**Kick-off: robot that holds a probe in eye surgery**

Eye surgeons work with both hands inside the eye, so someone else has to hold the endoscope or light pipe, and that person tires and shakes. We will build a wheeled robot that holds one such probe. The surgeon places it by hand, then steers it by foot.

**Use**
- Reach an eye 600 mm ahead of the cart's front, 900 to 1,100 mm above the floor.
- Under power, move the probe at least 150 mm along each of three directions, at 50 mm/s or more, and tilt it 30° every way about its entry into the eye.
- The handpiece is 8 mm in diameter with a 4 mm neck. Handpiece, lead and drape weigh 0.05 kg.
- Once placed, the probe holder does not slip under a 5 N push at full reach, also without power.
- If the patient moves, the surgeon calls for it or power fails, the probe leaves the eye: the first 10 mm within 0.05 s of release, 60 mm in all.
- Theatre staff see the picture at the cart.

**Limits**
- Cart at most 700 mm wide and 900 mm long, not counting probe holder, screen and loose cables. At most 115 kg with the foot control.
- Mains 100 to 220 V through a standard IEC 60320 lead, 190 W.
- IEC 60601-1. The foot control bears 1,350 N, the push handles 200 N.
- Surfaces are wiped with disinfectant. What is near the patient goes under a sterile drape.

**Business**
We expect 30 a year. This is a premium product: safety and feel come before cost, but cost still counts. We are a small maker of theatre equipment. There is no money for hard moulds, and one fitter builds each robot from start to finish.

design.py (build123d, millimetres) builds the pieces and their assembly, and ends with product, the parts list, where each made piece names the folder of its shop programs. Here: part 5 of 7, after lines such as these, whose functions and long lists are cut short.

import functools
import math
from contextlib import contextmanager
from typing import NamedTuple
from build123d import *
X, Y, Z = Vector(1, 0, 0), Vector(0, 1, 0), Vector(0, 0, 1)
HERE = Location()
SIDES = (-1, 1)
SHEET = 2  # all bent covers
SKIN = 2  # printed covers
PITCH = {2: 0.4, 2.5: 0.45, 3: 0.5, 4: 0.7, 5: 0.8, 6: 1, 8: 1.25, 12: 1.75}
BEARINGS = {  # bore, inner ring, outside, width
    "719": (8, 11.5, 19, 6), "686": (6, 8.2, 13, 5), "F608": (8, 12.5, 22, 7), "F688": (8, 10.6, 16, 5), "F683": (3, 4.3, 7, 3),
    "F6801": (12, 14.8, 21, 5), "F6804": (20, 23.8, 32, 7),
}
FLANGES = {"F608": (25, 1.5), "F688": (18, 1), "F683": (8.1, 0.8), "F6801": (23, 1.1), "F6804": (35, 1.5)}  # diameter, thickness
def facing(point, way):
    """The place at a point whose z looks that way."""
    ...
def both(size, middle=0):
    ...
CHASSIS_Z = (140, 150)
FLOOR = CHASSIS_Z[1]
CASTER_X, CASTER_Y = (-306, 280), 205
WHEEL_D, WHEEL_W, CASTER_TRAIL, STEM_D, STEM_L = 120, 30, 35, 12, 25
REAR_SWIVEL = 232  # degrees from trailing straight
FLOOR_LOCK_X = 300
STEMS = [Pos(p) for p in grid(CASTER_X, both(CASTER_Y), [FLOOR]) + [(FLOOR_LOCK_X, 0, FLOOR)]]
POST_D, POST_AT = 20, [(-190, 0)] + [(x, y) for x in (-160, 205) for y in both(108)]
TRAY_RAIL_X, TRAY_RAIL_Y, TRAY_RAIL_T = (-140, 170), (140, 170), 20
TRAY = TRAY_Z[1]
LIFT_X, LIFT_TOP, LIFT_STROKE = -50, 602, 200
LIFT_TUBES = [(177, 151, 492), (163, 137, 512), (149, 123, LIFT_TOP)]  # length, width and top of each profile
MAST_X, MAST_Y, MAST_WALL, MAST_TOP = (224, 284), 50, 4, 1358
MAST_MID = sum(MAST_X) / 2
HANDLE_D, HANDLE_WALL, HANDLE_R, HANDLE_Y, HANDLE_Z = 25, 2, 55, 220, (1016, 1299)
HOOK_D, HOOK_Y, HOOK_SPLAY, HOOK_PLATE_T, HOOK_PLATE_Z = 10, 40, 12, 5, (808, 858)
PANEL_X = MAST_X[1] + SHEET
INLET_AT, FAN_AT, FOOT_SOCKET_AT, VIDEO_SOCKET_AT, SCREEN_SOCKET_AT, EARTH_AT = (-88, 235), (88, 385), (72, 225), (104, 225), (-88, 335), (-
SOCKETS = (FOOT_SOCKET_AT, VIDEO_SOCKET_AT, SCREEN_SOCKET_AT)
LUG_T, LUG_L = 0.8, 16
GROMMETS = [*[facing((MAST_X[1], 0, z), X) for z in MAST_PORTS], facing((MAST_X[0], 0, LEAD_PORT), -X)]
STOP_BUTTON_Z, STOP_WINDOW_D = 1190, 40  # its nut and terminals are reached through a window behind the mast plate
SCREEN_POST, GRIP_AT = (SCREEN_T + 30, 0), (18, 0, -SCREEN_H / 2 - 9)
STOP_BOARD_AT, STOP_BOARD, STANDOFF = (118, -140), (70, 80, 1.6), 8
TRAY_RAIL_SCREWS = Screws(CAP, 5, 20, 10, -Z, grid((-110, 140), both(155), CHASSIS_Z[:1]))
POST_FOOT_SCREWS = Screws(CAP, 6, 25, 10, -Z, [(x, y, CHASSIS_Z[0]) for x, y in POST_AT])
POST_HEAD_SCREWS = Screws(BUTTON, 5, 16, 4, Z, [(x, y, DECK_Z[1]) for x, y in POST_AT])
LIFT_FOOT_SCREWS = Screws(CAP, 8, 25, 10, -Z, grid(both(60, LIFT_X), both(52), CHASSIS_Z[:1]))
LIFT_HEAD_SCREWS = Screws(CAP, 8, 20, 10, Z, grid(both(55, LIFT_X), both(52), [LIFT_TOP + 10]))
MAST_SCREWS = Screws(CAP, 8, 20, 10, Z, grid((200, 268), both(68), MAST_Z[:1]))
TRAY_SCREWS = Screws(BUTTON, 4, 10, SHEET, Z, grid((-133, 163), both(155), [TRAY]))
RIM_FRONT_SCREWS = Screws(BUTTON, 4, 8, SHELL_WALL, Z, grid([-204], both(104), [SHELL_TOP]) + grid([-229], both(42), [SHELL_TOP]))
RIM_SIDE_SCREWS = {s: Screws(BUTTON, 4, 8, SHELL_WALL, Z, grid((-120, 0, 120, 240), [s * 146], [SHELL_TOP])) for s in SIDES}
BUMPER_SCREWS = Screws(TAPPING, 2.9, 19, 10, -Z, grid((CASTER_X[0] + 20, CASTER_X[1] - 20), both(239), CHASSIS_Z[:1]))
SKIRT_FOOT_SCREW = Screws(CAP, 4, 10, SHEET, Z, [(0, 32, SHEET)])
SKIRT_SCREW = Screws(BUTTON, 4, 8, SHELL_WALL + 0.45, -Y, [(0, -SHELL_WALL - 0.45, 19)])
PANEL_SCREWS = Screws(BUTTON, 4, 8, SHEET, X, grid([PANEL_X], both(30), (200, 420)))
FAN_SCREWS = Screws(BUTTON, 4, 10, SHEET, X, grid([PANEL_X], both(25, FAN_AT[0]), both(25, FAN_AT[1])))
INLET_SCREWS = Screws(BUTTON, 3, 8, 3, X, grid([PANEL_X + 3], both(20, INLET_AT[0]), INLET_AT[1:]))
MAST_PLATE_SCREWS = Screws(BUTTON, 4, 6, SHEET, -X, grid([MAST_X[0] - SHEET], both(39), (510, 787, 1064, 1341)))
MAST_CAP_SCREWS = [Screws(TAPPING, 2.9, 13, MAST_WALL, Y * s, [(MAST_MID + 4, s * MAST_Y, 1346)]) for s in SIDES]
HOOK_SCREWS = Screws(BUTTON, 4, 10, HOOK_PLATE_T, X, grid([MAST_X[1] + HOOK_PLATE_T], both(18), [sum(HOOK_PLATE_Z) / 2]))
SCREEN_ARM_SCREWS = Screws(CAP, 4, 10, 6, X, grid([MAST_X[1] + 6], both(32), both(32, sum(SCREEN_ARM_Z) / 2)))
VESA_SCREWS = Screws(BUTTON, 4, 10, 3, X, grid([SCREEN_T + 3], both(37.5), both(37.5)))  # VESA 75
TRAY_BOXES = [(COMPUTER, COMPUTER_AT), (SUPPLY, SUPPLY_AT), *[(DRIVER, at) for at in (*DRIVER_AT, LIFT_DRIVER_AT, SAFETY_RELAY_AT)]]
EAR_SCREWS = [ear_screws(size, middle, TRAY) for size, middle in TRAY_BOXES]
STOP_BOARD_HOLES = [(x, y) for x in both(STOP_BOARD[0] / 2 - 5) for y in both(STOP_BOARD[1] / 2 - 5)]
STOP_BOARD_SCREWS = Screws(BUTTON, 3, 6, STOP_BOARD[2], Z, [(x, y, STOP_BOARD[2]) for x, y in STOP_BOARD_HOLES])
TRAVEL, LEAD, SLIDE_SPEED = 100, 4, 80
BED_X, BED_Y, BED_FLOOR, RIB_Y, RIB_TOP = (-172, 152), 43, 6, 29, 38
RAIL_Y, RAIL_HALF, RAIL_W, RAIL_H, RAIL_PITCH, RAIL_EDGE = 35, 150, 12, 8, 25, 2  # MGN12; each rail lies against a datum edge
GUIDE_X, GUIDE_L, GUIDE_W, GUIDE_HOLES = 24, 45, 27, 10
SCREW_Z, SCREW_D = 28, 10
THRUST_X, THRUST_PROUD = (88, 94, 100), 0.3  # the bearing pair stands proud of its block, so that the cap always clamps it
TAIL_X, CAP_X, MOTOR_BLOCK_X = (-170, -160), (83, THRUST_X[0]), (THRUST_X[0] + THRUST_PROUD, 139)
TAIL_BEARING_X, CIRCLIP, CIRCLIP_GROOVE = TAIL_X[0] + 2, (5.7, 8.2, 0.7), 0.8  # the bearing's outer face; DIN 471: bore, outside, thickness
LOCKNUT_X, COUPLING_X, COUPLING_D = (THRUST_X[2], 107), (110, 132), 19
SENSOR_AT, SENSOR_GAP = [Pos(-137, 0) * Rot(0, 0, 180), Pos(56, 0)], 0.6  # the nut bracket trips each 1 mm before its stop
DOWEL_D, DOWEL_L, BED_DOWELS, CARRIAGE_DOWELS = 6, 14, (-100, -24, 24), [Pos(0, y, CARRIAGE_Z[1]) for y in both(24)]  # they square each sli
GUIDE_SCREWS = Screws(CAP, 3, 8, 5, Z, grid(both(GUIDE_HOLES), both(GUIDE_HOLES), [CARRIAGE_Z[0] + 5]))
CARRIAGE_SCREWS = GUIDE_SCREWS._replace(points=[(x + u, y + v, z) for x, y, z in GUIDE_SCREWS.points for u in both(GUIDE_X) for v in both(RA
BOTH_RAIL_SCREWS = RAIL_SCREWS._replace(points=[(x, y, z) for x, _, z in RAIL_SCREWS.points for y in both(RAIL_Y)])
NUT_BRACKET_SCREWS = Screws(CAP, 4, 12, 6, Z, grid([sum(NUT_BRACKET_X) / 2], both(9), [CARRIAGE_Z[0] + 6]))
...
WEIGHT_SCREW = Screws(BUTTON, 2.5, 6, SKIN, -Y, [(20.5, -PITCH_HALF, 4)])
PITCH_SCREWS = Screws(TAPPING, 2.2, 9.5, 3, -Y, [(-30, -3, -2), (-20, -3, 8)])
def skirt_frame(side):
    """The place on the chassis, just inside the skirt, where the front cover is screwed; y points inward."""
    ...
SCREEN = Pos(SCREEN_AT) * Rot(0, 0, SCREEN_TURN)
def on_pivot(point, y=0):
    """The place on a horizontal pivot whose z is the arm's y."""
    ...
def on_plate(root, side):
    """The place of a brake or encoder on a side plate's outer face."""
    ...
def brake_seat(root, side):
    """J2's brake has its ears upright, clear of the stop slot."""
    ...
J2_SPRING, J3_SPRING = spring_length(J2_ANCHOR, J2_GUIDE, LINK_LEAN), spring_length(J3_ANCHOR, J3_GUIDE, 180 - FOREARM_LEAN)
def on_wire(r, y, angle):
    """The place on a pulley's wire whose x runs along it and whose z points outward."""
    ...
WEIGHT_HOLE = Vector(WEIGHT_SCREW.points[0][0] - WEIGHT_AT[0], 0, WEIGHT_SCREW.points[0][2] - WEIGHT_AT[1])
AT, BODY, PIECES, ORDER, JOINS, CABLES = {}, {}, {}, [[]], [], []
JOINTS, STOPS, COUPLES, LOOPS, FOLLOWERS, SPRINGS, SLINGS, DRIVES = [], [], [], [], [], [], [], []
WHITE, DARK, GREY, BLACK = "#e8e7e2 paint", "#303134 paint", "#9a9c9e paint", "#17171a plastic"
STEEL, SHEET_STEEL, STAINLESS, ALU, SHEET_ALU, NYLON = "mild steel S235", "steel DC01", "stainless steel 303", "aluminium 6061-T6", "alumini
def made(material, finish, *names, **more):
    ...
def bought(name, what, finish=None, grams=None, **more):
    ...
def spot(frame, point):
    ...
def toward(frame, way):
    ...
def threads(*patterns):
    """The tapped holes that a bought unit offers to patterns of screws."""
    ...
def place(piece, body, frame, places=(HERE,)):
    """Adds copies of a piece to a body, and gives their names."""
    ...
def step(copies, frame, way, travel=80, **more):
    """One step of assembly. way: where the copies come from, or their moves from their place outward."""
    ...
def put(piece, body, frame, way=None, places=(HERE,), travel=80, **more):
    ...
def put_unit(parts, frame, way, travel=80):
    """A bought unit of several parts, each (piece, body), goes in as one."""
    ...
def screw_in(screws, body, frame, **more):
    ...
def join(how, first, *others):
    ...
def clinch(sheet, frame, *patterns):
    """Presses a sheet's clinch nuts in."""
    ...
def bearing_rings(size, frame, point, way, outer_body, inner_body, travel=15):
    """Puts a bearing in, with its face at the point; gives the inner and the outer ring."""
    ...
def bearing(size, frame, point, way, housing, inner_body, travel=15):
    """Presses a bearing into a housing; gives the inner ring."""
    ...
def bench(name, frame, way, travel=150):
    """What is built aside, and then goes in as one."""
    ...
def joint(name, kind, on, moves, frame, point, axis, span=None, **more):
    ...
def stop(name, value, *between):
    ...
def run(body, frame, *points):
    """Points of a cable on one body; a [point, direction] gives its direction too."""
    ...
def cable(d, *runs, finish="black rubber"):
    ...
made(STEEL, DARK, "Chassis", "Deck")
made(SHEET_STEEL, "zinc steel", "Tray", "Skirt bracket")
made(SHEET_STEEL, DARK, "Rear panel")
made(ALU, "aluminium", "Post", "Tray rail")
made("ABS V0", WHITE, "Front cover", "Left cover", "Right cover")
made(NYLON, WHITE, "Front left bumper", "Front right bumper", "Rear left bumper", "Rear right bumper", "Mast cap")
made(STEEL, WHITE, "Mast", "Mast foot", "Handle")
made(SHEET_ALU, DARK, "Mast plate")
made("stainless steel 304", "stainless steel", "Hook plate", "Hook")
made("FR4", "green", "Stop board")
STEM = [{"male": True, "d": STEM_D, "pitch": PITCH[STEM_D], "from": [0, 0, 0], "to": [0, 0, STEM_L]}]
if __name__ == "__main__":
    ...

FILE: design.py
    bought("Stem nut", "hexagon nut DIN 6330 M12, 18 high, plain steel", "steel", 24, material=STEEL, threads=[{**STEM[0], "male": False, "to": [0, 0, 18]}])
    for end, what in (("Front", "swivel castor 120 mm with side brake, M12 x 25 stem"), ("Rear", "hooded swivel castor 120 mm, M12 x 25 stem")):
        bought(f"{end} caster stem", what, "blackened steel", 120, threads=STEM)
        bought(f"{end} caster fork", what, "zinc steel" if end == "Front" else "#6f747b plastic", 300)
        bought(f"{end} wheel hub", what, "#c9b560 plastic" if end == "Front" else "#44464a plastic", 130)
        bought(f"{end} tyre", what, "black rubber", 170)
    bought("Brake pedal", PIECES["Front tyre"]["bought"], "zinc steel", 40)
    bought("Floor lock", "pedal floor lock with rubber pad, M12 x 25 stem", BLACK, 700, threads=[{**STEM[0], "from": [0, 0, CHASSIS_Z[0]], "to": [0, 0, CHASSIS_Z[0] + STEM_L]}])
    LIFT = "three-stage lifting column 24 V 3 A, 1000 N, self-locking actuator with Hall sensors and end switches"
    bought("Lift base", LIFT, "#76797c paint", 3400, threads=threads(LIFT_FOOT_SCREWS))
    bought("Lift ram", LIFT, GREY, 5400, threads=threads(LIFT_HEAD_SCREWS))
    bought("Computer", "fanless box computer with video capture, RS-485 and digital I/O, 24 V 40 W", "dark grey paint", 1300)
    bought("Power supply", "medical power supply 100-240 V to 24 V 200 W, at least 85 % efficient", "aluminium", 750)
    bought("Stepper driver", "closed-loop stepper driver 24 V 3 A with brake output", BLACK, 190)
    bought("Lift driver", "DC motor driver 24 V 5 A", BLACK, 190)
    bought("Safety relay", "two-channel safety relay 24 V 2 W with reset input, three monitored contacts of 6 A", "#d9b82b plastic", 190)
    bought("Standoff", "STANDOFF M3x10")
    bought("Mains inlet", "IEC 60320 C14 inlet with filter, two fuses 3.15 A and switch, 250 V", BLACK, 90)
    bought("Fan", "fan 60 mm 24 V 1.5 W", BLACK, 50, threads=threads(FAN_SCREWS))
    bought("Socket", "round panel socket M16 x 1, keyed", "nickel", 20, threads=[{"male": True, "d": 16, "pitch": 1, "from": [0, 0, 0], "to": [0, 0, -9]}])
    bought("Socket nut", "panel nut M16 x 1", "nickel", 3, threads=[{"male": False, "d": 16, "pitch": 1, "from": [0, 0, 0], "to": [0, 0, 3]}])
    bought("Button nut", "panel nut M22 x 1", BLACK, 2, threads=[{"male": False, "d": 22, "pitch": 1, "from": [0, 0, 0], "to": [0, 0, 4]}])
    bought("Earth stud", "STUD M4x16")
    bought("Earth lug", "crimped ring terminal M4 for 1.5 mm2", "tin", 0.8)
    bought("Earth washer", "toothed lock washer DIN 6797 A4", "zinc steel", 0.2)
    bought("Earth nut", "ISO4032 M4")
    bought("Speaker", "loudspeaker 57 mm 8 ohm 1 W", BLACK, 30)
    bought("Stop button", "emergency stop switch 22 mm, two break contacts, 24 V 2 A", "#c0281e plastic", 40, threads=[{"male": True, "d": 22, "pitch": 1, "from": [MAST_X[1], 0, STOP_BUTTON_Z], "to": [MAST_X[1] - 10, 0, STOP_BUTTON_Z]}])
    bought("Grommet", "grommet 22 x 17", "black rubber", 3, material="rubber")
    SCREEN_ARM = "monitor arm with friction torque hinge, VESA 75"
    bought("Screen bracket", SCREEN_ARM, "aluminium", 300)
    bought("Screen arm", SCREEN_ARM, "aluminium", 700)
    GRIP_THREAD = {"d": 8, "pitch": PITCH[8], "from": list(GRIP_AT), "to": list(Vector(GRIP_AT) + Z * 8)}
    bought("Screen head", SCREEN_ARM, "aluminium", 280, threads=[{"male": False, **GRIP_THREAD}])
    bought("Screen grip", "cylindrical grip with M8 stud", BLACK, 110, threads=[{"male": True, **GRIP_THREAD}])
    MONITOR = "medical touch monitor 13.3 inch, 24 V 15 W, VESA 75"
    bought("Screen bezel", MONITOR, "#e2e0da plastic", 300)
    bought("Screen glass", MONITOR, "#3a3c42 plastic", 400)
    bought("Screen case", MONITOR, "#8d8f92 plastic", 1700, threads=threads(VESA_SCREWS))

    join("weld", *put("Chassis", "cart", HERE), *put("Stem nut", "cart", HERE, Z, STEMS))
    put("Floor lock", "cart", Pos(FLOOR_LOCK_X, 0), -Z)
    put("Tray rail", "cart", HERE, Z, [HERE, Pos(sum(TRAY_RAIL_X), 0) * Rot(0, 0, 180)])
    screw_in(TRAY_RAIL_SCREWS, "cart", HERE)
    with bench("electronics", HERE, Z):
        tray, = put("Tray", "cart", HERE)
        clinch(tray, HERE, *EAR_SCREWS)
        board = Pos(*STOP_BOARD_AT, TRAY + STANDOFF)
        join("press", tray, *put("Standoff", "cart", board, -Z, [Pos(x, y, -STANDOFF - SHEET) for x, y in STOP_BOARD_HOLES]))
        put("Stop board", "cart", board, Z)
        screw_in(STOP_BOARD_SCREWS, "cart", board)
        for piece, (_, middle), screws in zip(["Computer", "Power supply", *["Stepper driver"] * 3, "Lift driver", "Safety relay"], TRAY_BOXES, EAR_SCREWS):
            put(piece, "cart", Pos(*middle, TRAY), Z)
            screw_in(screws, "cart", HERE)
    screw_in(TRAY_SCREWS, "cart", HERE)
    put("Post", "cart", HERE, Z, [Pos(x, y, FLOOR) for x, y in POST_AT], 150)
    screw_in(POST_FOOT_SCREWS, "cart", HERE)
    for side in SIDES:
        with bench(f"skirt bracket {side:+}", skirt_frame(side), -Y):
            clinch(*put("Skirt bracket", "cart", skirt_frame(side)), skirt_frame(side), SKIRT_SCREW)
        screw_in(SKIRT_FOOT_SCREW, "cart", skirt_frame(side))
    with bench("mast", HERE, Z):
        mast, = put("Mast", "cart", HERE)
        join("weld", mast, *put("Mast foot", "cart", HERE, -Z))
        for angle in (0, 180):
            join("weld", mast, *put("Handle", "cart", Pos(MAST_MID, 0, sum(HANDLE_Z) / 2) * Rot(0, 0, angle), Y))
    screw_in(MAST_SCREWS, "cart", HERE)
    put("Deck", "cart", HERE, -X, travel=600)
    screw_in(POST_HEAD_SCREWS, "cart", HERE)
    put("Cable clip", "cart", DECK_CLIP, Z, travel=20)
    screw_in(DECK_CLIP_SCREW, "cart", DECK_CLIP)
    lift = put_unit([("Lift base", "cart"), ("Lift ram", "lift")], HERE, Z, 350)
    screw_in(LIFT_FOOT_SCREWS, "cart", HERE)
    joint("lift", "slide", "cart", "lift", HERE, (LIFT_X, 0, LIFT_TUBES[0][2]), Z, (0, LIFT_STROKE))
    DRIVES.append({"joint": "lift", "by": lift, "rated": 1000, "peak": 1000, "speed": 15, "brake": True})
    with bench("rear panel", HERE, X):
        panel, = put("Rear panel", "cart", HERE)
        clinch(panel, HERE, INLET_SCREWS)
        put("Mains inlet", "cart", HERE, X)
        screw_in(INLET_SCREWS, "cart", HERE)
        put("Fan", "cart", HERE, -X)
        screw_in(FAN_SCREWS, "cart", HERE)
        put("Socket", "cart", HERE, X, [facing((PANEL_X, *at), X) for at in SOCKETS])
        put("Socket nut", "cart", HERE, -X, [facing((MAST_X[1], *at), -X) for at in SOCKETS])
        earth, level, lugs = Location(Plane((PANEL_X, *EARTH_AT), x_dir=Y, z_dir=-X)), SHEET, []
        join("press", panel, *put("Earth stud", "cart", earth, -Z, travel=25))
        for angles in ((180,), (0, 125)):  # the inlet's earth has a nut of its own, under those of mast and tray
            put("Earth washer", "cart", earth, Z, [Pos(0, 0, level)], 25)
            level += 0.5
            for angle in angles:
                lugs.append(earth * Pos(0, 0, level) * Rot(0, 0, angle))
                put("Earth lug", "cart", lugs[-1], Z, travel=25)
                level += LUG_T
            put("Earth nut", "cart", earth, Z, [Pos(0, 0, level)], 25)
            level += 3.2
    screw_in(PANEL_SCREWS, "cart", HERE)
    put("Stop button", "cart", HERE, X)
    put("Button nut", "cart", HERE, -X, [facing((MAST_X[1] - MAST_WALL, 0, STOP_BUTTON_Z), -X)])
    for port in GROMMETS:
        put("Grommet", "cart", port, Z, travel=20)
    with bench("mast plate", HERE, -X):
        join("glue", *put("Mast plate", "cart", HERE), *put("Speaker", "cart", HERE, X))
    screw_in(MAST_PLATE_SCREWS, "cart", HERE)
    put("Mast cap", "cart", HERE, Z)
    for screws in MAST_CAP_SCREWS:
        screw_in(screws, "cart", HERE)
    with bench("hooks", HERE, X):
        plate, = put("Hook plate", "cart", HERE)
        join("weld", plate, *put("Hook", "cart", HERE, X, [Pos(MAST_X[1] + HOOK_PLATE_T + HOOK_D / 2, s * HOOK_Y) * Rot(0, 0, s * HOOK_SPLAY) for s in SIDES]))
    screw_in(HOOK_SCREWS, "cart", HERE)
    screen_arm = step(place("Screen bracket", "cart", HERE) + place("Screen arm", "cart", SCREEN) + place("Screen head", "screen", SCREEN), HERE, X)
    screw_in(SCREEN_ARM_SCREWS, "cart", HERE)
    put_unit([(f"Screen {part}", "screen") for part in ("case", "bezel", "glass")], SCREEN, -X)
    screw_in(VESA_SCREWS, "screen", SCREEN)
    put("Screen grip", "screen", SCREEN, -Z)
    joint("screen swivel", "hinge", "cart", "screen", SCREEN, (*SCREEN_POST, 0), Z, (0, 120), holds_by=screen_arm[1:])
    with bench("front cover", HERE, -X, 300):
        cover, = put("Front cover", "cart", HERE)
        for side, hand in zip(SIDES, ("left", "right")):
            join("glue", cover, *put(f"Front {hand} bumper", "cart", HERE, Y * side - X))
    screw_in(RIM_FRONT_SCREWS, "cart", HERE)
    for side, hand in zip(SIDES, ("left", "right")):
        screw_in(SKIRT_SCREW, "cart", skirt_frame(side))
        with bench(f"{hand} cover", HERE, Y * side):
            join("glue", *put(f"{hand.title()} cover", "cart", HERE), *put(f"Rear {hand} bumper", "cart", HERE, Y * side + X))
        screw_in(RIM_SIDE_SCREWS[side], "cart", HERE)
    screw_in(BUMPER_SCREWS, "cart", HERE)
    for end, x, swivel in (("Front", CASTER_X[0], 0), ("Rear", CASTER_X[1], REAR_SWIVEL)):
        for side, hand in zip(SIDES, ("left", "right")):
            name, frame = f"{end.lower()} {hand}", Pos(x, side * CASTER_Y, CHASSIS_Z[0]) * Rot(0, 0, swivel)
            parts = [(f"{end} caster stem", "cart"), (f"{end} caster fork", f"{name} fork"), (f"{end} wheel hub", f"{name} wheel"), (f"{end} tyre", f"{name} wheel")]
            caster = put_unit(parts + [("Brake pedal", f"{name} fork")] * (end == "Front"), frame, -Z)
            joint(f"{name} swivel", "hinge", "cart", f"{name} fork", frame, (0, 0, -8), Z)
            joint(f"{name} wheel", "hinge", f"{name} fork", f"{name} wheel", frame, (CASTER_TRAIL, 0, WHEEL_D / 2 - CHASSIS_Z[0]), Y)

    made(ALU, "aluminium", "Bed", "Carriage", "Nut bracket", "Motor block", "Bearing cap", "Tail block", "Stage plate", "Z bracket")
    made(SHEET_ALU, WHITE, "X band", "Y band", "Trough hood", "Trough wall", "Tower hood", "Tower front", "Tower back")
    made(SHEET_ALU, GREY, "Duct")
    made(SHEET_ALU, DARK, "Cradle side")
    made(SHEET_STEEL, DARK, "Cradle pan")
    made(SHEET_STEEL, "zinc steel", "Y tray", "Tower stay", "Chain hanger")
    made(NYLON, WHITE, "End block", "Y rim")
    GUIDE = "linear guide MGN12H, 300 mm rail with two preloaded blocks"
    bought("Rail", GUIDE, "stainless steel", 195)
    bought("Guide block", GUIDE, "stainless steel", 54, threads=threads(GUIDE_SCREWS))
    BALL_SCREW = "ground ball screw 10 x 4 with flanged nut and machined ends"
    LOCK_THREAD = {"d": 8, "pitch": 0.75, "from": [LOCKNUT_X[0], 0, SCREW_Z], "to": [LOCKNUT_X[1], 0, SCREW_Z]}
    bought("Ball screw", BALL_SCREW, "steel", 165, threads=[{"male": True, **LOCK_THREAD}])
    bought("Ball nut", BALL_SCREW, "steel", 80)
    bought("Circlip", "external circlip DIN 471 6 x 0.7", "blackened steel", 0.1)
    bought("Locknut", "self-locking hexagon bearing nut M8 x 0.75, 13 across flats", "blackened steel", 6, threads=[{"male": False, **LOCK_THREAD}])
    bought("Coupling", "flexible disc coupling 19 x 22, bores 5 and 6", "aluminium", 14, threads=[{"male": False, "d": 3, "pitch": PITCH[3], "from": list(s.points[0]), "to": list(Vector(s.points[0]) - Z * 5.5)} for s in COUPLING_SCREWS])
    for name, what, grams in (("Motor", "", 380), ("Brake motor", " and power-off brake", 520)):
        what = f"NEMA 17 stepper motor 24 V 2 A 0.45 N m with encoder{what}"
        bought(name, what, "#222326 paint", grams, threads=threads(MOTOR_SCREWS))
        bought(f"{name} rotor", what, "steel", 95)
    for d, length in ((2, 12), (3, 10), (4, 10), (4, 12), (4, 16), (DOWEL_D, DOWEL_L), (6, 30), (6, 32)):
        bought(f"Dowel {d}x{length}", f"hardened dowel pin ISO 8734 {d} x {length}", "steel", material="bearing steel 100Cr6")
    bought("Chain bracket", "end bracket with strain relief for a cable chain 26 x 16", BLACK, 4)
    bought("Cable clip", "nylon P-clip for a 5 mm cable", BLACK, 0.5)
    bought("Tray grommet", "grommet 22 x 17 for 2 mm sheet", "black rubber", 2, material="rubber")
    for name, d, length, grams in (("Pillar", 4, PILLAR_L, 4), ("Bar pillar", BAR_COVER_SCREWS.d, BAR_PILLAR_L, 1.5)):
        ends = [{"male": male, "d": d, "pitch": PITCH[d], "from": [0, 0, a], "to": [0, 0, b]} for male, a, b in ((True, 0, -PILLAR_STUD[d]), (False, length, length - PILLAR_BORE))]
        bought(name, f"hexagon pillar M{d:g} x {length}, male and female", "zinc steel", grams, threads=ends)
    bought("Stop ring", "self-adhesive urethane stop ring 22 x 12 x 7", "black rubber", 2, material="rubber")
    bought("Limit sensor", "top-sensing inductive proximity sensor 8 x 26, 2.5 mm range, 24 V", BLACK, 8)
    for name, grams in (("Front X bellows", 70), ("Rear X bellows", 60), ("Y bellows", 35), ("Slot bellows", 15), ("Lower Z bellows", 35), ("Upper Z bellows", 30)):
        bought(name, "pleated way cover of coated fabric, with end frames", "#121214 fabric", grams, material="fabric")


    def dowels(piece, frame, places, proud):
        """Presses the pins that locate the next piece."""
        join("press", piece, *put(f"Dowel {DOWEL_D}x{DOWEL_L}", BODY[piece], frame, Vector(toward(places[0], Z)), [at * Pos(0, 0, proud - DOWEL_L) for at in places], 20))


    def chain_end(body, frame):
        put("Chain bracket", body, frame, Z, travel=20)
        screw_in(CHAIN_SCREWS, body, frame)


    def slide(axis, frame, fixed, bed_screws):
        """Builds one slide on a body."""
        moving, rotor, motor = f"{axis} carriage", f"{axis} screw", "Brake motor" if axis == "Z" else "Motor"
        put("Bed", fixed, frame, Z)
        screw_in(bed_screws, fixed, frame)
        for at in SENSOR_AT:
            put("Limit sensor", fixed, frame * at, Z)
            screw_in(SENSOR_SCREW, fixed, frame * at)
        with bench(f"{axis} drive", frame, Z):
            screw, nut = put_unit([("Ball screw", rotor), ("Ball nut", moving)], frame, None)
            put("Nut bracket", moving, frame, X, travel=200)
            screw_in(NUT_SCREWS, moving, frame)
            with bench(f"{axis} fixed bearing", frame, X):
                housing, = put("Motor block", fixed, frame)
                for x in reversed(THRUST_X[:2]):
                    bearing("719", frame, (x, 0, SCREW_Z), -X, housing, rotor)
                cap, = put("Bearing cap", fixed, frame, -X)
                near, = put("Stop ring", fixed, frame, -X, [facing((CAP_X[0], 0, SCREW_Z), -X)])
            put("Locknut", rotor, frame, X)
            put("Coupling", rotor, frame, X)
            stator, shaft = put_unit([(motor, fixed), (f"{motor} rotor", rotor)], frame, X)
            screw_in(MOTOR_SCREWS, fixed, frame)
            for screws in COUPLING_SCREWS:
                screw_in(screws, rotor, frame)
            with bench(f"{axis} tail bearing", frame, -X):
                tail, = put("Tail block", fixed, frame)
                far, = put("Stop ring", fixed, frame, X, [facing((TAIL_X[1], 0, SCREW_Z), X)])
            inner, _ = bearing_rings("686", frame, (TAIL_BEARING_X, 0, SCREW_Z), -X, fixed, rotor)  # its outer ring floats
            join("press", screw, inner)
            put("Circlip", rotor, frame, None, [facing((TAIL_BEARING_X, 0, SCREW_Z), -X)], in_place="opened")
        screw_in(MOTOR_BLOCK_SCREWS, fixed, frame)
        screw_in(TAIL_SCREWS, fixed, frame)
        aside = {}  # the blocks are run off the middle screws
        for y in both(RAIL_Y):
            _, *blocks = step(place("Rail", fixed, frame * Pos(0, y)) + place("Guide block", moving, frame, [Pos(x, y) for x in both(GUIDE_X)]), frame, Z)
            aside.update({name: toward(frame, X * s * 2 * RAIL_PITCH) for s, name in zip(SIDES, blocks)})
        for middle in (False, True):
            screws = BOTH_RAIL_SCREWS._replace(points=[p for p in BOTH_RAIL_SCREWS.points if (abs(p[0]) < 2 * RAIL_PITCH) == middle])
            screw_in(screws, fixed, frame, **({"aside": aside} if middle else {}))
        carriage, = put("Carriage", moving, frame, Z)
        dowels(carriage, frame, CARRIAGE_DOWELS, 8)
        screw_in(CARRIAGE_SCREWS, moving, frame)
        screw_in(NUT_BRACKET_SCREWS, moving, frame)
        join("glue", cap, near)
        join("glue", tail, far)
        joint(axis, "slide", fixed, moving, frame, (0, 0, SCREW_Z), X, both(TRAVEL))
        joint(rotor, "hinge", fixed, rotor, frame, (THRUST_X[0], 0, SCREW_Z), X)
        COUPLES.append({"follows": rotor, "drive": axis, "ratio": -360 / LEAD, "between": [screw, nut], "unit": True})
        stop(axis, TRAVEL, nut, near)
        stop(axis, -TRAVEL, nut, far)
        # 0.18 N m at 1200 rpm and 0.4 N m at rest, through a 4 mm lead at 90 %
        DRIVES.append({"joint": axis, "by": [stator, shaft], "rated": 250, "peak": 560, "speed": SLIDE_SPEED, "brake": axis == "Z"})


    def bellows(piece, start, way, up, holder, mover):
        """A way cover between two pieces that move apart."""
        frame = Location(Plane(start, x_dir=up.cross(way), z_dir=way))
        copy, = put(piece, BODY[holder], frame, Y)
        join("glue", copy, holder, mover)  # hook-and-loop tape on its end frames, which peels off for service
        SLINGS.append([copy, BODY[holder], BODY[mover]])


    with bench("cradle", HERE, Z, 420):
        dowels(*put("Stage plate", "lift", HERE), HERE, X_BED_DOWELS, BED_FLOOR)
        chain_end("lift", X_CHAIN[0])
        put("Duct", "lift", HERE, -Z)
        screw_in(DUCT_SCREWS, "lift", HERE)
        ends = [Pos(X_MID, 0) * Rot(0, 0, angle) for angle in (0, 180)]
        end_blocks = []
        for frame in ends:
            put("X band", "lift", frame, Z)
            end_blocks += put("End block", "lift", frame, Z)
            screw_in(END_BLOCK_SCREW, "lift", frame)
        with bench("cradle pan", HERE, -Z, 320):
            clinch(*put("Cradle pan", "lift", HERE), HERE, CRADLE_SCREWS, across(CRADLE_SCREWS))
        for side, flip in ((-1, lambda screws: screws), (1, across)):
            put("Cradle side", "lift", Pos(0, (side + 1) * (X_WIDTH + SHEET / 2)), Y * side)
            screw_in(flip(CRADLE_TOP_SCREWS), "lift", HERE)
            screw_in(flip(CRADLE_SCREWS), "lift", HERE)
    screw_in(LIFT_HEAD_SCREWS, "lift", HERE)
    slide("X", X_SLIDE, "lift", X_BED_SCREWS)
    with bench("Y tray", HERE, Z):
        clinch(*put("Y tray", "X carriage", HERE), HERE, *Y_BAND_SCREWS, *TROUGH_SCREWS, moved(CHAIN_SCREWS, X_CHAIN[1]), moved(CHAIN_SCREWS, Y_CHAIN[0]))
        for end in (X_CHAIN[1], Y_CHAIN[0]):
            chain_end("X carriage", end)
        put("Tray grommet", "X carriage", Pos(*TRAY_PORT, Y_TRAY_Z[1]), Z, travel=20)
    slide("Y", Y_SLIDE, "X carriage", Y_BED_SCREWS)
    for angle in (0, 180):
        put("Pillar", "Y carriage", Y_SLIDE * Rot(0, 0, angle), X, CARRIAGE_ENDS.seats, 20)
    z_bracket, = put("Z bracket", "Y carriage", HERE, Z)
    screw_in(Z_BRACKET_SCREWS, "Y carriage", HERE)
    dowels(z_bracket, HERE, Z_BED_DOWELS, BED_FLOOR)
    slide("Z", Z_SLIDE, "Y carriage", Z_BED_SCREWS)
    for body, frame in (("Y carriage", Z_BRACKET_CLIP), ("Z carriage", Z_SLIDE * CARRIAGE_CLIP)):
        put("Cable clip", body, frame, Z, travel=20)
        screw_in(CLIP_SCREW, body, frame)

    with bench("trough", HERE, [Z * 90, X * 120, Z * 600]):
        hood, = put("Trough hood", "X carriage", HERE)
        for x, way in ((TROUGH_X[0], -X), (TROUGH_X[1] - SHEET, X)):
            join("weld", hood, *put("Trough wall", "X carriage", Pos(x, 0), way))
    for screws in TROUGH_SCREWS:
        screw_in(screws, "X carriage", HERE)
    with bench("chain hanger", HERE, [X * 2, Z * 200]):
        clinch(*put("Chain hanger", "Y carriage", HERE), HERE, moved(CHAIN_SCREWS, Y_CHAIN[1]))
        chain_end("Y carriage", Y_CHAIN[1])
    screw_in(HANGER_SCREWS, "Y carriage", HERE)
    with bench("tower stay", HERE, Y):
        clinch(*put("Tower stay", "Y carriage", HERE), HERE, TOWER_FRONT_SCREWS, TOWER_BACK_SCREWS)
    screw_in(STAY_SCREWS, "Y carriage", HERE)


    made(ALU, "aluminium", "Arm bracket", "Brake plate", "Turntable", "Side plate", "Dome plate", "Main link", "Parallel bar", "Forearm link", "Elbow plate", "Spine", "Base pulley", "Idler", "J3 pulley", "Level pulley", "J2 spacer", *[f"Spacer {length:g}" for length in (3, 7.5, 9.5, 11, 15.5)])
    made(SHEET_ALU, "aluminium", "Forearm lid", "Spine lid")
    made("aluminium 7075-T6", "aluminium", "Wrist shaft", "Elbow pin")
    made(ALU, WHITE, "Head", "Cross arm", "Gimbal neck")
    made(SHEET_ALU, WHITE, "Head lid")
    made(STAINLESS, "stainless steel", "J1 shaft", "Yaw shaft", "Spring post", "Anchor post")
    made("stainless steel 420", "stainless steel", "J2 shaft", "J3 shaft", "Swing shaft", "Cam", "Lock")
    made("brass C360", "brass", "Balance weight")
    made("spring steel", "steel", "Lock spring", "Withdrawal spring")
    made(NYLON, WHITE, "Link cover", "Bar cover", "Forearm cover", "Forearm back", "Yaw lid", *[f"{hand} {cover}" for hand in ("Left", "Right") for cover in ("drum cover", "dome cover", "elbow cover", "forelink cover", "pitch half")])
    made(NYLON, BLACK, "Lead hook", "Thumb pad", "Release tab", "Neck tab")
    made(NYLON, "#1581c4 plastic", "Probe clip")
    made("acrylic", "#8fd0ff plastic", "Light lens")
    made("FR4", "green", "Arm board", "Light board", "Angle board")
    J1_THREAD = {"d": 20, "pitch": 1}
    PIECES["J1 shaft"]["threads"] = [{"male": True, **J1_THREAD, "from": [0, 0, BOSS_FOOT - 8.5], "to": [0, 0, BOSS_FOOT - 1.5]}]
    bought("J1 nut", "bearing locknut M20 x 1", "blackened steel", 14, threads=[{"male": False, **J1_THREAD, "from": [0, 0, 0], "to": [0, 0, 6]}])
    BRAKES, ENCODER_NAMES = {TURRET_SHAFT_D: "Brake", J1_STUB_D: "J1 brake"}, {SHAFT_D: "Encoder", J1_STUB_D: "J1 encoder"}
    for bore, name in BRAKES.items():
        what, width = f"permanent-magnet power-off brake without backlash, 5 N m, 24 V 12 W, keyed clamp hub of bore {bore}", KEYS[bore][0]
        bought(f"{name} field", what, "blackened steel", 190)
        bought(f"{name} armature", what, "steel", 60, threads=threads(BRAKE_CLAMPS[bore]))
        bought(f"Key {width}", f"parallel key DIN 6885 A {width} x {width} x {KEY_L}", "steel", material="steel C45")
    for (bore, name), grams in zip(ENCODER_NAMES.items(), (4, 8)):
        what = f"hollow-shaft absolute encoder 17 bit, 5 V, bore {bore}"
        bought(name, what, BLACK, 2 * grams)
        bought(f"{name} hub", what, "stainless steel", grams, threads=[{"male": False, "d": 3, "pitch": PITCH[3], "from": [bore / 2 + ENCODER_HUB_WALL, 0, ENCODER_KEY], "to": [bore / 2, 0, ENCODER_KEY]}])
    JOCKEY_UNIT = "ball-bearing wire pulley 26 mm on an M4 stud"
    bought("Jockey stud", JOCKEY_UNIT, "stainless steel", 3, threads=[{"male": True, "d": 4, "pitch": PITCH[4], "from": [0, 0, 0], "to": [0, 0, -JOCKEY_THREAD]}])
    bought("Jockey pulley", JOCKEY_UNIT, "aluminium", 8)
    GUIDE_PULLEY = "ball-bearing wire pulley 20 mm on an M4 stud"
    bought("Guide stud", GUIDE_PULLEY, "stainless steel", 5, threads=[{"male": True, "d": 4, "pitch": PITCH[4], "from": [0, 0, 0], "to": [0, 0, -6]}])
    bought("Guide pulley", GUIDE_PULLEY, "stainless steel", 7)
    for name in ("J2 spring", "J3 spring"):
        bought(name, f"tension spring 2 x {SPRING_D} x {SPRING_FREE} with swivel eyes, {SPRING_RATE} N/mm, initial tension {SPRING_PRELOAD} N", "steel", 35, material="spring steel")
    for name, ends in (("Long wire", "with swaged rods and a turnbuckle"), ("Short wire", "swaged endless in a nipple"), ("Level wire", "with swaged rods and two turnbuckles")):
        bought(name, f"prestretched stainless wire rope 7 x 49, {WIRE_D} mm, {ends}", "stainless steel", material="stainless steel 304", flexible=True)
    bought("Nipple 2", f"swaged barrel nipple for {WIRE_D} mm rope", "stainless steel", 0.4)
    bought("Anchor nut", "ISO10511 M4")
    DAMPER_UNIT = "miniature hydraulic shock absorber M6 x 0.75, stroke 4 mm, 0.5 J, with cap, set with thread lock"  # the swing ends on its stop pin before the stroke does
    bought("Damper", DAMPER_UNIT, "nickel", 5, threads=[{"male": True, "d": DAMPER_D, "pitch": DAMPER_PITCH, "from": [0, 0, -DAMPER_L], "to": [0, 0, 0]}])
    bought("Damper rod", DAMPER_UNIT, "steel", 0.5)
    PIECES["Head"]["threads"] = [{"male": False, "d": DAMPER_D, "pitch": DAMPER_PITCH, "from": [HEAD_BOX[0], *tuple(DAMPER.position)[1:]], "to": [DAMPER_BOSS[0], *tuple(DAMPER.position)[1:]]}]
    ROLLER = "needle cam follower 6 x 4 on an M3 stud, 480 N, greased for life"
    bought("Roller stud", ROLLER, "stainless steel", 0.6, threads=[{"male": True, "d": 3, "pitch": PITCH[3], "from": [0, 0, 0], "to": [0, 0, LOCK_Z[1] - LOCK_Z[0]]}])
    bought("Roller", ROLLER, "stainless steel", 0.5)
    bought("Cable bush", "nylon shoulder bush 7 x 10 for a cable", BLACK, 1)
    bought("Cable sleeve", "flanged nylon cable bush 2.5 x 3.5", "white plastic", 0.3)
    bought("Pitch pin", "ISO2338 3x26")
    bought("Pitch shim", "shim 3 x 4.2 x 1", "stainless steel", 0.05)
    bought("Hook pin", "grooved pin with neck, DIN 1469 C 4 x 14", "stainless steel")
    bought("Board spacer", "nylon spacer 2.7 x 5 x 4", "white plastic", 0.1)
    bought("Shim", "shim 8 x 10 x 0.5", "stainless steel", 0.1)
    bought("Lock shim", "shim 5 x 8 x 0.5", "stainless steel", 0.1)
    bought("Lock pivot", "shoulder screw 5 x 16, M4", "stainless steel", 4.5, threads=[{"male": True, "d": 4, "pitch": PITCH[4], "from": [0, 0, PIVOT_Z[1]], "to": [0, 0, PIVOT_Z[1] + PIVOT_THREAD]}])
    for length in (14, 20):
        bought(f"Cross pin {length}", f"coiled spring pin ISO 8750 {CROSS_PIN_D} x {length}", "stainless steel", material="stainless steel 420")
    SOLENOID = "pull solenoid 24 V 2.5 W, 5 mm plunger, stroke 9 mm, holds 15 N"
    bought("Solenoid", SOLENOID, "zinc steel", 18, threads=threads(SOLENOID_SCREWS))
    bought("Plunger", SOLENOID, "steel", 7)
    bought("Lead connector", "keyed in-line connector, 12 ways, 24 V 2 A, self-adhesive", "white plastic", 1.5)
    bought("Plunger clip", "DIN6799 3.2")
    bought("Yaw clip", "DIN6799 6")
    bought("Yaw magnet", "diametric ring magnet on a hub, bore 8", "nickel", 1.2)
    bought("Pitch magnet", "diametric ring magnet on a hub, bore 3", "nickel", 0.5)
    for name, length in (("Spring post", POST_THREAD), ("Anchor post", ANCHOR_THREAD)):
        PIECES[name]["threads"] = [{"male": True, "d": 4, "pitch": PITCH[4], "from": [0, 0, -1.2], "to": [0, 0, -length]}]


    def key(shaft, d, z):
        put(f"Key {KEYS[d][0]}", BODY[f"{shaft}-1"], AT[shaft][0], X, [Pos(0, 0, z)], 6)


    def brake(frame, fixed, shaft, bore):
        """A brake on its plate, its armature keyed and clamped to the shaft; gives the pair."""
        moving, hub = BODY[f"{shaft}-1"], Location(Plane(frame.position, x_dir=toward(AT[shaft][0], X), z_dir=toward(frame, Z)))
        key(shaft, bore, (AT[shaft][0].inverse() * frame * Pos(0, 0, BRAKE_KEY)).position.Z)
        pair = step(place(f"{BRAKES[bore]} field", fixed, frame) + place(f"{BRAKES[bore]} armature", moving, hub), frame, Z, 30)
        screw_in(BRAKE_SCREWS, fixed, frame)
        screw_in(BRAKE_CLAMPS[bore], moving, hub)
        join("clamp", pair[1], f"{shaft}-1")
        return pair


    def encoder(frame, fixed, moving, bore, turn=0):
        step(place(ENCODER_NAMES[bore], fixed, frame) + place(f"{ENCODER_NAMES[bore]} hub", moving, frame * Rot(0, 0, turn)), frame, Z, 30)
        screw_in(ENCODER_SCREWS[bore], fixed, frame)


    def spacer(length, body, frame, at, y):
        put(f"Spacer {length:g}", body, frame, -Y, [on_pivot(at, y)], 30)


    def hub_bearings(frame, at, housing, inner_body, size="F608", faces=HUB_FACES):
        """Two flanged bearings, and the spacer that takes the end screw's force past their balls."""
        width = BEARINGS[size][3]
        bearing(size, frame, (at.X, faces[1], at.Z), Y, housing, inner_body)
        spacer(faces[1] - faces[0] - 2 * width, inner_body, frame, at, faces[0] + width)
        bearing(size, frame, (at.X, faces[0], at.Z), -Y, housing, inner_body)


    def balance(name, frame, body, guide, post, length, anchor_body, anchor_at):
        """A spring in a link, and its wire over a pulley to the anchor above the joint."""
        stud = frame * on_pivot(Vector(guide, 0, -GUIDE_R), LINK_Y[1])
        put_unit([("Guide stud", body), ("Guide pulley", f"{name} guide")], stud, Z, 20)
        joint(f"{name} guide", "hinge", body, f"{name} guide", stud, (0, 0, SPRING_Y - LINK_Y[1]), Z)
        held, = put("Spring post", body, frame, Y, [on_pivot(X * post, LINK_Y[1])], 20)
        join("linked", held, *put(f"{name} spring", body, frame, [X * 2, Y * 30], [Pos(post, SPRING_Y, 0)]))
        cable(BALANCE_WIRE_D, run(body, frame, (post - length, SPRING_Y, 0), (guide, SPRING_Y, 0)), run(anchor_body, ARM, anchor_at + Y * SPRING_Y - Z * (POST_NECK + BALANCE_WIRE_D) / 2), finish="stainless steel")


    def anchor(body, centre, plate):
        """The post for a balance wire, clamped in its slot in a right-hand plate."""
        put("Anchor post", body, ARM, -Y, [facing(centre + Y * plate[0], -Y)], 20)
        put("Anchor nut", body, ARM, Y, [facing(centre + Y * plate[1], Y)], 20)


    def pulley(piece, body, frame, way=-Y):
        copy, = put(piece, body, frame, way)
        for at in WIRE_SEATS[piece]:
            join("glue", copy, *put("Nipple 2", body, frame * on_wire(*at), Z, travel=8))  # it is swaged on the wire, whose tension keeps it in its hole
        return copy


    def wire(piece, body, frame):
        return put(piece, body, frame, in_place="wound")[0]


    ROOTS = ((LINK_ROOT, "upper arm"), (BAR_ROOT, "J3 shaft"))
    put("Arm bracket", "Z carriage", SWIVEL, -X)
    screw_in(BRACKET_SCREWS, "Z carriage", SWIVEL)
    for z, way in ((BRACKET_Z[1] + 1.5, Z), (BOSS_FOOT - 1.5, -Z)):
        bearing("F6804", SWIVEL, (0, 0, z), way, "Arm bracket-1", "turret")
    join("press", "Arm bracket-1", j1_pin := put("Dowel 6x32", "Z carriage", SWIVEL, Z, [Pos(-J1_STOP_R, 0, TABLE_Z[0] + 5.5 - 32)])[0])
    with bench("turret", ARM, Z):
        table, = put("Turntable", "turret", ARM)
        join("press", table, *put("Dowel 3x10", "turret", ARM, Z, [at * Pos(0, 0, -5) for at in SIDE_PLATE_DOWELS], 20))
        j1_shaft, = put("J1 shaft", "turret", ARM, -Z)
        screw_in(TABLE_SCREWS, "turret", ARM)
        join("press", j1_shaft, *put("Cable bush", "turret", ARM, Z, [Pos(0, 0, TABLE_Z[0] + 3)]))
        put("Board spacer", "turret", ARM * ARM_BOARD_FRAME, Z, [Pos(x, y, -ARM_BOARD_LIFT) for x, y in ARM_BOARD_HOLES])
        put("Arm board", "turret", ARM * ARM_BOARD_FRAME, Z)
        screw_in(ARM_BOARD_SCREWS, "turret", ARM * ARM_BOARD_FRAME)
        with bench("shoulder", ARM, Z):
            right, = put("Side plate", "turret", ARM * Pos(0, sum(SIDE_PLATE_Y)))
            for root, body in ROOTS:
                bearing("F6801", ARM, root + Y * TURRET_SPAN, -Y, right, body)
            anchor("turret", LINK_ROOT + Z * J2_ANCHOR, SIDE_PLATE_Y)
            j2_shaft, = put("J2 shaft", "upper arm", LINK, -Y, [Location(Plane((0, 0, 0), x_dir=Z, z_dir=Y))])
            j3_shaft, = put("J3 shaft", "J3 shaft", ARM, -Y, [Location(Plane(BAR_ROOT, x_dir=Z, z_dir=Y))])
            key("J2 shaft", TURRET_SHAFT_D, LINK_CLAMP.points[0][1])
            with bench("main link", LINK, -Y):
                link, = put("Main link", "upper arm", LINK)
                hub_bearings(LINK, X * LINK_L, link, "elbow")
                join("press", link, j2_pin := put("Dowel 6x32", "upper arm", LINK * Rot(0, -J2_STOP_TURN, 0), -Y, [on_pivot(X * J2_STOP_R, 1 - SIDE_PLATE_Y[1])])[0])
                balance("J2", LINK, "upper arm", J2_GUIDE, J2_POST, J2_SPRING, "turret", LINK_ROOT + Z * J2_ANCHOR)
            screw_in(LINK_CLAMP, "upper arm", LINK)
            join("clamp", link, j2_shaft)
            with bench("parallel bar", BAR, -Y):
                bar, = put("Parallel bar", "parallel bar", BAR)
                bearing("F6801", BAR, (0, BAR_FACE, 0), -Y, bar, "J3 shaft")
                bearing("F608", BAR, (LINK_L, BAR_Y[1] + FLANGES["F608"][1], 0), Y, bar, "elbow")
                put("Bar pillar", "parallel bar", BAR, -Y, [facing((x, BAR_Y[0], z), -Y) for x, _, z in BAR_COVER_SCREWS.points], 20)
            key("J3 shaft", TURRET_SHAFT_D, LONG_WIRE_Y)
            base_pulley = pulley("Base pulley", "J3 shaft", ARM * Pos(BAR_ROOT))
            screw_in(PULLEY_CLAMP, "J3 shaft", ARM * Pos(BAR_ROOT))
            join("clamp", base_pulley, j3_shaft)
            put("J2 spacer", "upper arm", ARM, -Y, [on_pivot(LINK_ROOT, -TURRET_SPAN)], 30)
            with bench("left side plate", ARM, -Y):
                left, = put("Side plate", "turret", ARM)
                for root, body in ROOTS:
                    bearing("F6801", ARM, root - Y * TURRET_SPAN, Y, left, body)
        screw_in(SIDE_PLATE_SCREWS, "turret", ARM)
        j2_brake, j3_brake = [brake(ARM * brake_seat(root, side), "turret", shaft, TURRET_SHAFT_D) for root, side, shaft in ((LINK_ROOT, 1, "J2 shaft"), (BAR_ROOT, -1, "J3 shaft"))]
        for (root, body), side in zip(ROOTS, SIDES):
            encoder(ARM * on_plate(root, side), "turret", body, SHAFT_D)
            screw_in(ENCODER_HUB_SCREWS[SHAFT_D], body, ARM * on_plate(root, side))
        for side, flip in ((-1, lambda screws: screws), (1, across)):
            put("Dome plate", "turret", ARM * Pos(0, (side + 1) * (TABLE_Y + 1.5)), Y * side)
            screw_in(flip(DOME_PLATE_SCREWS), "turret", ARM)
    put("J1 nut", "turret", ARM, -Z, [facing((0, 0, BOSS_FOOT - 1.5), -Z)])
    with bench("J1 encoder", SWIVEL, -Z):
        put("Brake plate", "Z carriage", SWIVEL)
        encoder(SWIVEL * J1_ENCODER, "Z carriage", "turret", J1_STUB_D, J1_ANGLE)
    screw_in(BRAKE_PLATE_SCREWS, "Z carriage", SWIVEL)
    screw_in(ENCODER_HUB_SCREWS[J1_STUB_D], "turret", ARM * J1_ENCODER)
    j1_brake = brake(SWIVEL * J1_BRAKE, "Z carriage", "J1 shaft", J1_STUB_D)

    with bench("right elbow plate", ARM, Y):
        put("Elbow plate", "elbow", ARM * Pos(0, sum(ELBOW_PLATE_Y)))
        put("Elbow pin", "elbow", ARM, -Y, [on_pivot(p) for p in (ELBOW, BAR_TIP, LINK_TIP)])
        screw_in(across(ELBOW_PIN_SCREWS), "elbow", ARM)
        with bench("level pulley", ARM, -Y):
            level_pulley = pulley("Level pulley", "elbow", ARM * Pos(ELBOW), None)
            join("press", level_pulley, *put("Dowel 4x10", "elbow", ARM, Y, [on_pivot(ELBOW + Z * LEVEL_DOWEL[1], ELBOW_PLATE_Y[1] - 10)], 20))
        screw_in(LEVEL_PULLEY_SCREWS, "elbow", ARM)
        anchor("elbow", ELBOW + Z * J3_ANCHOR, ELBOW_PLATE_Y)
        spacer(11, "elbow", ARM, BAR_TIP, HUB_FACES[1] - 11)
    spacer(7.5, "elbow", ARM, BAR_TIP, IDLER_FACES[1])
    with bench("idler", ARM, -Y):
        idler = pulley("Idler", "idler", ARM * Pos(BAR_TIP), None)
        hub_bearings(ARM, BAR_TIP, idler, "elbow", "F688", IDLER_FACES)
    with bench("forearm", FOREARM, -Y):
        forearm, = put("Forearm link", "forearm", FOREARM)
        join("glue", forearm, *put("Forearm lid", "forearm", FOREARM, Y))
        hub_bearings(FOREARM, Vector(), forearm, "elbow")
        hub_bearings(FOREARM, X * FOREARM_L, forearm, "forelink")
        join("press", forearm, j3_pin := put("Dowel 6x30", "forearm", FOREARM, -Y, [on_pivot(X * J3_STOP_R, 0.5 - ELBOW_PLATE_Y[1])])[0])
        join("press", forearm, *put("Dowel 3x10", "forearm", FOREARM, -Y, [on_pivot(X * J3_BOLTS, LINK_Y[0] - 4)], 20))
        j3_pulley = pulley("J3 pulley", "forearm", FOREARM)
        screw_in(J3_PULLEY_SCREWS, "forearm", FOREARM)
        balance("J3", FOREARM, "forearm", J3_GUIDE, J3_POST, J3_SPRING, "elbow", ELBOW + Z * J3_ANCHOR)
    put("Shim", "elbow", ARM, -Y, [on_pivot(BAR_TIP, -SPAN)], 30)
    for pivot in (ELBOW, LINK_TIP):
        spacer(SPAN + HUB_FACES[0], "elbow", ARM, pivot, -SPAN)
    long_wire = wire("Long wire", "parallel bar", BAR * Pos(0, LONG_WIRE_Y))
    short_wire = wire("Short wire", "elbow", ARM * Pos(ELBOW + Y * SHORT_WIRE_Y))
    with bench("left elbow plate", ARM, -Y):
        left_elbow, = put("Elbow plate", "elbow", ARM)
        put_unit([("Jockey stud", "elbow"), ("Jockey pulley", "jockey")], ARM * on_pivot(JOCKEY, -SPAN), Z, 20)
        put("Anchor nut", "elbow", ARM, -Y, [facing(JOCKEY - Y * ELBOW_PLATE_Y[1], -Y)], 20)
    screw_in(ELBOW_PIN_SCREWS, "elbow", ARM)

    with bench("forelink", ARM, Y):
        join("glue", *put("Spine", "forelink", ARM), *put("Spine lid", "forelink", ARM, Z))
        with bench("wrist shaft", ARM, Y):
            wrist_shaft = pulley("Wrist shaft", "forelink", ARM * Pos(WRIST), None)
            join("press", wrist_shaft, *put("Dowel 4x10", "forelink", ARM, Y, [on_pivot(WRIST + Z * LEVEL_DOWEL[1], CRANK_Y[0] + 0.5)], 20))
        screw_in(WRIST_SCREWS, "forelink", ARM)
    screw_in(WRIST_END_SCREW, "forelink", ARM)
    level_wire = wire("Level wire", "forearm", FOREARM * Pos(0, LEVEL_WIRE_Y))

    with bench("head", HEAD, -X):
        head, = put("Head", "forelink", HEAD)
        for z, way in ((HEAD_Z[2] + 1, Z), (HEAD_CEILING - 1, -Z)):
            bearing("F688", HEAD, (0, 0, z), way, head, "cross arm")
        join("press", head, *put("Hook pin", "forelink", HEAD, -Z, [Pos(*HEAD_ANCHOR, ANCHOR_FOOT)]))
        _, damper_rod = put_unit([("Damper", "forelink"), ("Damper rod", "damper")], HEAD * DAMPER, -Z, 50)
        put("Lock shim", "forelink", HEAD, -Z, [Pos(*LOCK_PIVOT, LOCK_Z[1])])
        with bench("lock", HEAD, -Z):
            lock, = put("Lock", "lock", HEAD)
            join("glue", lock, *put("Release tab", "lock", HEAD, X))
            roller = step(place("Roller stud", "lock", HEAD, [Pos(*ROLLER_AT, LOCK_Z[0])]) + place("Roller", "roller", HEAD, [Pos(*ROLLER_AT, ROLLER_Z[0])]), HEAD, -Z, 15)[1]
        put("Lock pivot", "forelink", HEAD, -Z, [Pos(*LOCK_PIVOT)])
        with bench("cam", HEAD, -Z):
            cam, = put("Cam", "cross arm", HEAD)
            join("press", cam, *put("Hook pin", "cross arm", HEAD, -Z, [Pos(*CAM_ANCHOR, ANCHOR_FOOT)]))
            swing_shaft, = put("Swing shaft", "cross arm", HEAD, Z)
            join("press", *put("Cross pin 14", "cross arm", HEAD * CAM_PIN, Z, travel=20), cam, swing_shaft)
            put("Shim", "cross arm", HEAD, Z, [Pos(0, 0, CAM_Z[1])])
        with bench("solenoid", HEAD, -Z):
            push = [(x, LOCK_PIN[1], PLUNGER_Z) for x in LOCK_SPRING_X]
            solenoid = put_unit([("Solenoid", "forelink"), ("Plunger", "plunger")], HEAD, None)
            lock_spring, = put("Lock spring", "forelink", HEAD, X, [facing(push[0], X)])
            put("Plunger clip", "plunger", HEAD, Z, [Location(Plane(push[1], x_dir=-Z, z_dir=X))])
            join("press", solenoid[1], *put("Dowel 2x12", "plunger", HEAD, Z, [Pos(*LOCK_PIN, PLUNGER_Z - PLUNGER_D / 2)]))
        screw_in(SOLENOID_SCREWS, "forelink", HEAD)
        line = (Vector(CAM_ANCHOR) - HEAD_ANCHOR).normalized()
        hook = Vector(*HEAD_ANCHOR, ANCHOR_FOOT + 2) - line * HOOK_NECK / 2  # the hooks bear on the far sides of the pins' necks
        pull = [hook, hook + line * WITHDRAWAL_SPRING[2]]
        withdrawal_spring, = put("Withdrawal spring", "forelink", HEAD, -Z, [facing(hook, line)])
        put("Head lid", "forelink", HEAD, -Z)
        screw_in(HEAD_LID_SCREWS, "forelink", HEAD)
        screw_in(HEAD_SIDE_SCREWS, "forelink", HEAD)
    screw_in(HEAD_SCREWS, "forelink", HEAD)
    put("Shim", "cross arm", HEAD, Z, [Pos(0, 0, HEAD_Z[2] + 1)])
    with bench("cross arm", HEAD, Z):
        cross_arm, = put("Cross arm", "cross arm", HEAD)
        join("press", cross_arm, swing_pin := put("Dowel 4x12", "cross arm", HEAD, -Z, [Pos(-SWING_STOP_R, 0, CROSS_Z[0] - 5)])[0])
        for z, way in ((YAW_FLOOR + 1, Z), (YAW_FOOT - 1, -Z)):
            bearing("F688", GIMBAL, (0, 0, z), way, cross_arm, "yaw")
        with bench("gimbal", YAW, -Z):
            neck, = put("Gimbal neck", "yaw", YAW)
            join("glue", neck, *put("Neck tab", "yaw", YAW, -X))
            for screws in NECK_SCREWS:
                screw_in(screws, "yaw", YAW)
            yaw_shaft, = put("Yaw shaft", "yaw", YAW, Z)
            join("press", neck, yaw_shaft, yaw_pin := put("Dowel 4x16", "yaw", YAW, Z, [Pos(-YAW_STOP_R, 0, GIMBAL_NECK_Z[1] - 11)])[0])
            join("press", yaw_shaft, *put("Cable sleeve", "yaw", YAW, Z, [Pos(0, 0, GIMBAL_NECK_Z[0])]))
            left_face, right_face = [y + s * FLANGES["F683"][1] for s, y in zip(SIDES, TONGUE_Y)]
            with bench("pitch pin", PITCH_FRAME, Y, 30):  # the first bearing is pressed on with an anvil under its inner ring
                inner, outer = bearing_rings("F683", PITCH_FRAME, (0, right_face, 0), Y, "yaw", "pitch")
                pitch_pin, = put("Pitch pin", "pitch", PITCH_FRAME, -Y, [on_pivot(Vector(), -12)])
                join("press", pitch_pin, inner)
            join("press", neck, outer)
            # A flat punch drives both rings of the second one at once, with the anvil under the pin's end and the first one's flange.
            join("press", pitch_pin, bearing("F683", PITCH_FRAME, (0, left_face, 0), -Y, neck, "pitch", 25))
            put("Pitch shim", "pitch", PITCH_FRAME, Y, [on_pivot(Vector(), right_face)])
            join("glue", pitch_pin, *put("Pitch magnet", "pitch", PITCH_FRAME, -Y, [facing((0, left_face, 0), -Y)]))
            put("Angle board", "yaw", YAW * PITCH_SENSOR, Z)
            screw_in(SENSOR_SCREWS, "yaw", YAW * PITCH_SENSOR)
            for side, hand in zip(SIDES, ("Left", "Right")):
                with bench(f"{hand} pitch half".lower(), PITCH_FRAME, Y * side):
                    put(f"{hand} pitch half", "pitch", PITCH_FRAME)
                    put("Balance weight", "pitch", PITCH_FRAME, Y * -side, [Location(Plane((WEIGHT_AT[0], side * (PITCH_HALF - SKIN), WEIGHT_AT[1]), x_dir=WEIGHT_HOLE, z_dir=Y * -side))])
                    screw_in(WEIGHT_SCREW if side < 0 else across(WEIGHT_SCREW), "pitch", PITCH_FRAME)
            left_half, right_half = "Left pitch half-1", "Right pitch half-1"
            screw_in(PITCH_SCREWS, "pitch", PITCH_FRAME)
            join("glue", pitch_pin, right_half)  # the left half comes off, for the angle board
            join("snap", *put("Probe clip", "pitch", PITCH_FRAME, -Z), left_half, right_half)
        put("Shim", "yaw", GIMBAL, Z, [Pos(0, 0, YAW_FLOOR + 1)])
        put("Yaw clip", "yaw", GIMBAL, [X * -6.4, Z * 30], [Pos(0, 0, YAW_CLIP_Z)])
        join("glue", yaw_shaft, *put("Yaw magnet", "yaw", GIMBAL, Z, [Pos(0, 0, YAW_CLIP_Z + 1)]))
        put("Angle board", "cross arm", GIMBAL * YAW_SENSOR, Z)
        screw_in(SENSOR_SCREWS, "cross arm", GIMBAL * YAW_SENSOR)
        put("Yaw lid", "cross arm", GIMBAL, Z)
        for screws in (YAW_LID_SCREWS, *SADDLE_SCREWS):
            screw_in(screws, "cross arm", GIMBAL)
        screw_in(CROSS_ARM_TOP_SCREW, "cross arm", HEAD)
    join("press", *put("Cross pin 20", "cross arm", HEAD * CROSS_ARM_PIN, Z, travel=40), cross_arm, swing_shaft)
    home_screw, = screw_in(HOME_SCREW, "forelink", HEAD)
    put("Thumb pad", "cross arm", HEAD, -X)
    screw_in(THUMB_SCREW, "cross arm", HEAD)

    join("glue", "Arm bracket-1", *put("Lead connector", "Z carriage", SWIVEL, -Y, [Location(Plane(J1_CONNECTOR, x_dir=X, z_dir=-Y))]))
    join("glue", "Spine lid-1", *put("Lead connector", "forelink", ARM, Z, [Pos(HEAD_CONNECTOR)]))
    put("Bar cover", "parallel bar", BAR, [Z * 60, X * -40, Y * -150])
    screw_in(BAR_COVER_SCREWS, "parallel bar", BAR)
    put("Link cover", "upper arm", LINK, -Z)
    screw_in(LINK_COVER_SCREWS, "upper arm", LINK)
    with bench("forearm cover", FOREARM, -Z):
        join("glue", *put("Forearm cover", "forearm", FOREARM), *put("Light lens", "forearm", FOREARM, -Z))
        put("Light board", "forearm", FOREARM * LIGHT, -Z)
        screw_in(LIGHT_SCREWS, "forearm", FOREARM * LIGHT)
    screw_in(FOREARM_COVER_SCREWS, "forearm", FOREARM)
    put("Forearm back", "forearm", FOREARM, Z, travel=12)
    for side, hand, flip in ((-1, "Left", lambda screws: screws), (1, "Right", across)):
        screw_in(flip(FOREARM_BACK_SCREWS), "forearm", FOREARM)
        for cover, body, frame, screws in (("forelink", "forelink", ARM, FORELINK_SCREWS[side]), ("elbow", "elbow", ARM, flip(ELBOW_COVER_SCREW)), ("drum", "Z carriage", SWIVEL, flip(DRUM_SCREWS)), ("dome", "turret", ARM, flip(DOME_SCREWS))):
            put(f"{hand} {cover} cover", body, frame, [Y * side * 45, X * 40 - Z * 90] if cover == "forelink" else Y * side, travel=120)
            screw_in(screws, body, frame)
    put("Lead hook", "Z carriage", SWIVEL * LEAD_HOOK, -X)
    screw_in(LEAD_HOOK_SCREW, "Z carriage", SWIVEL * LEAD_HOOK)

    joint("J1", "hinge", "Z carriage", "turret", ARM, (0, 0, BRACKET_Z[1]), Z, both(J1_LIMIT, -J1_ANGLE), holds_by=j1_brake)
    joint("J2", "hinge", "turret", "upper arm", ARM, LINK_ROOT, -Y, [a - LINK_LEAN for a in LINK_LIMITS], holds_by=j2_brake)
    joint("elbow", "hinge", "upper arm", "elbow", ARM, LINK_TIP, Y)
    joint("parallel bar", "hinge", "turret", "parallel bar", ARM, BAR_ROOT, -Y)
    LOOPS.append({"between": ["parallel bar", "elbow"], "at": spot(ARM, BAR_TIP), "axis": toward(ARM, Y)})
    joint("J3", "hinge", "elbow", "forearm", ARM, ELBOW, Y, [a - FOREARM_LEAN for a in FOREARM_LIMITS], holds_by=j3_brake)
    joint("idler", "hinge", "elbow", "idler", ARM, BAR_TIP, Y)
    joint("jockey", "hinge", "elbow", "jockey", ARM, JOCKEY + Y * SHORT_WIRE_Y, Y)
    joint("J3 shaft", "hinge", "turret", "J3 shaft", ARM, BAR_ROOT, Y)
    joint("wrist", "hinge", "forearm", "forelink", ARM, WRIST, -Y)
    COUPLES.append({"follows": "idler", "drive": "J3", "between": [idler, j3_pulley], "belt": short_wire})
    COUPLES.append({"follows": "J3 shaft", "drive": "idler", "between": [base_pulley, idler], "belt": long_wire})
    COUPLES.append({"follows": "wrist", "drive": "J3", "between": [wrist_shaft, level_pulley], "belt": level_wire, "ratio": 1})
    joint("solenoid", "slide", "forelink", "plunger", HEAD, push[0], X, (0, PLUNGER_STROKE))
    DRIVES.append({"joint": "solenoid", "by": solenoid, "rated": 15, "peak": 15, "speed": 800})  # it only holds: the spring opens it and the hand shuts it
    joint("lock", "hinge", "forelink", "lock", HEAD, (*LOCK_PIVOT, CAM_Z[0]), Z, (0, LOCK_TURN))
    FOLLOWERS.append({"joint": "lock", "between": [lock, "Dowel 2x12-1"], "pushed": True})
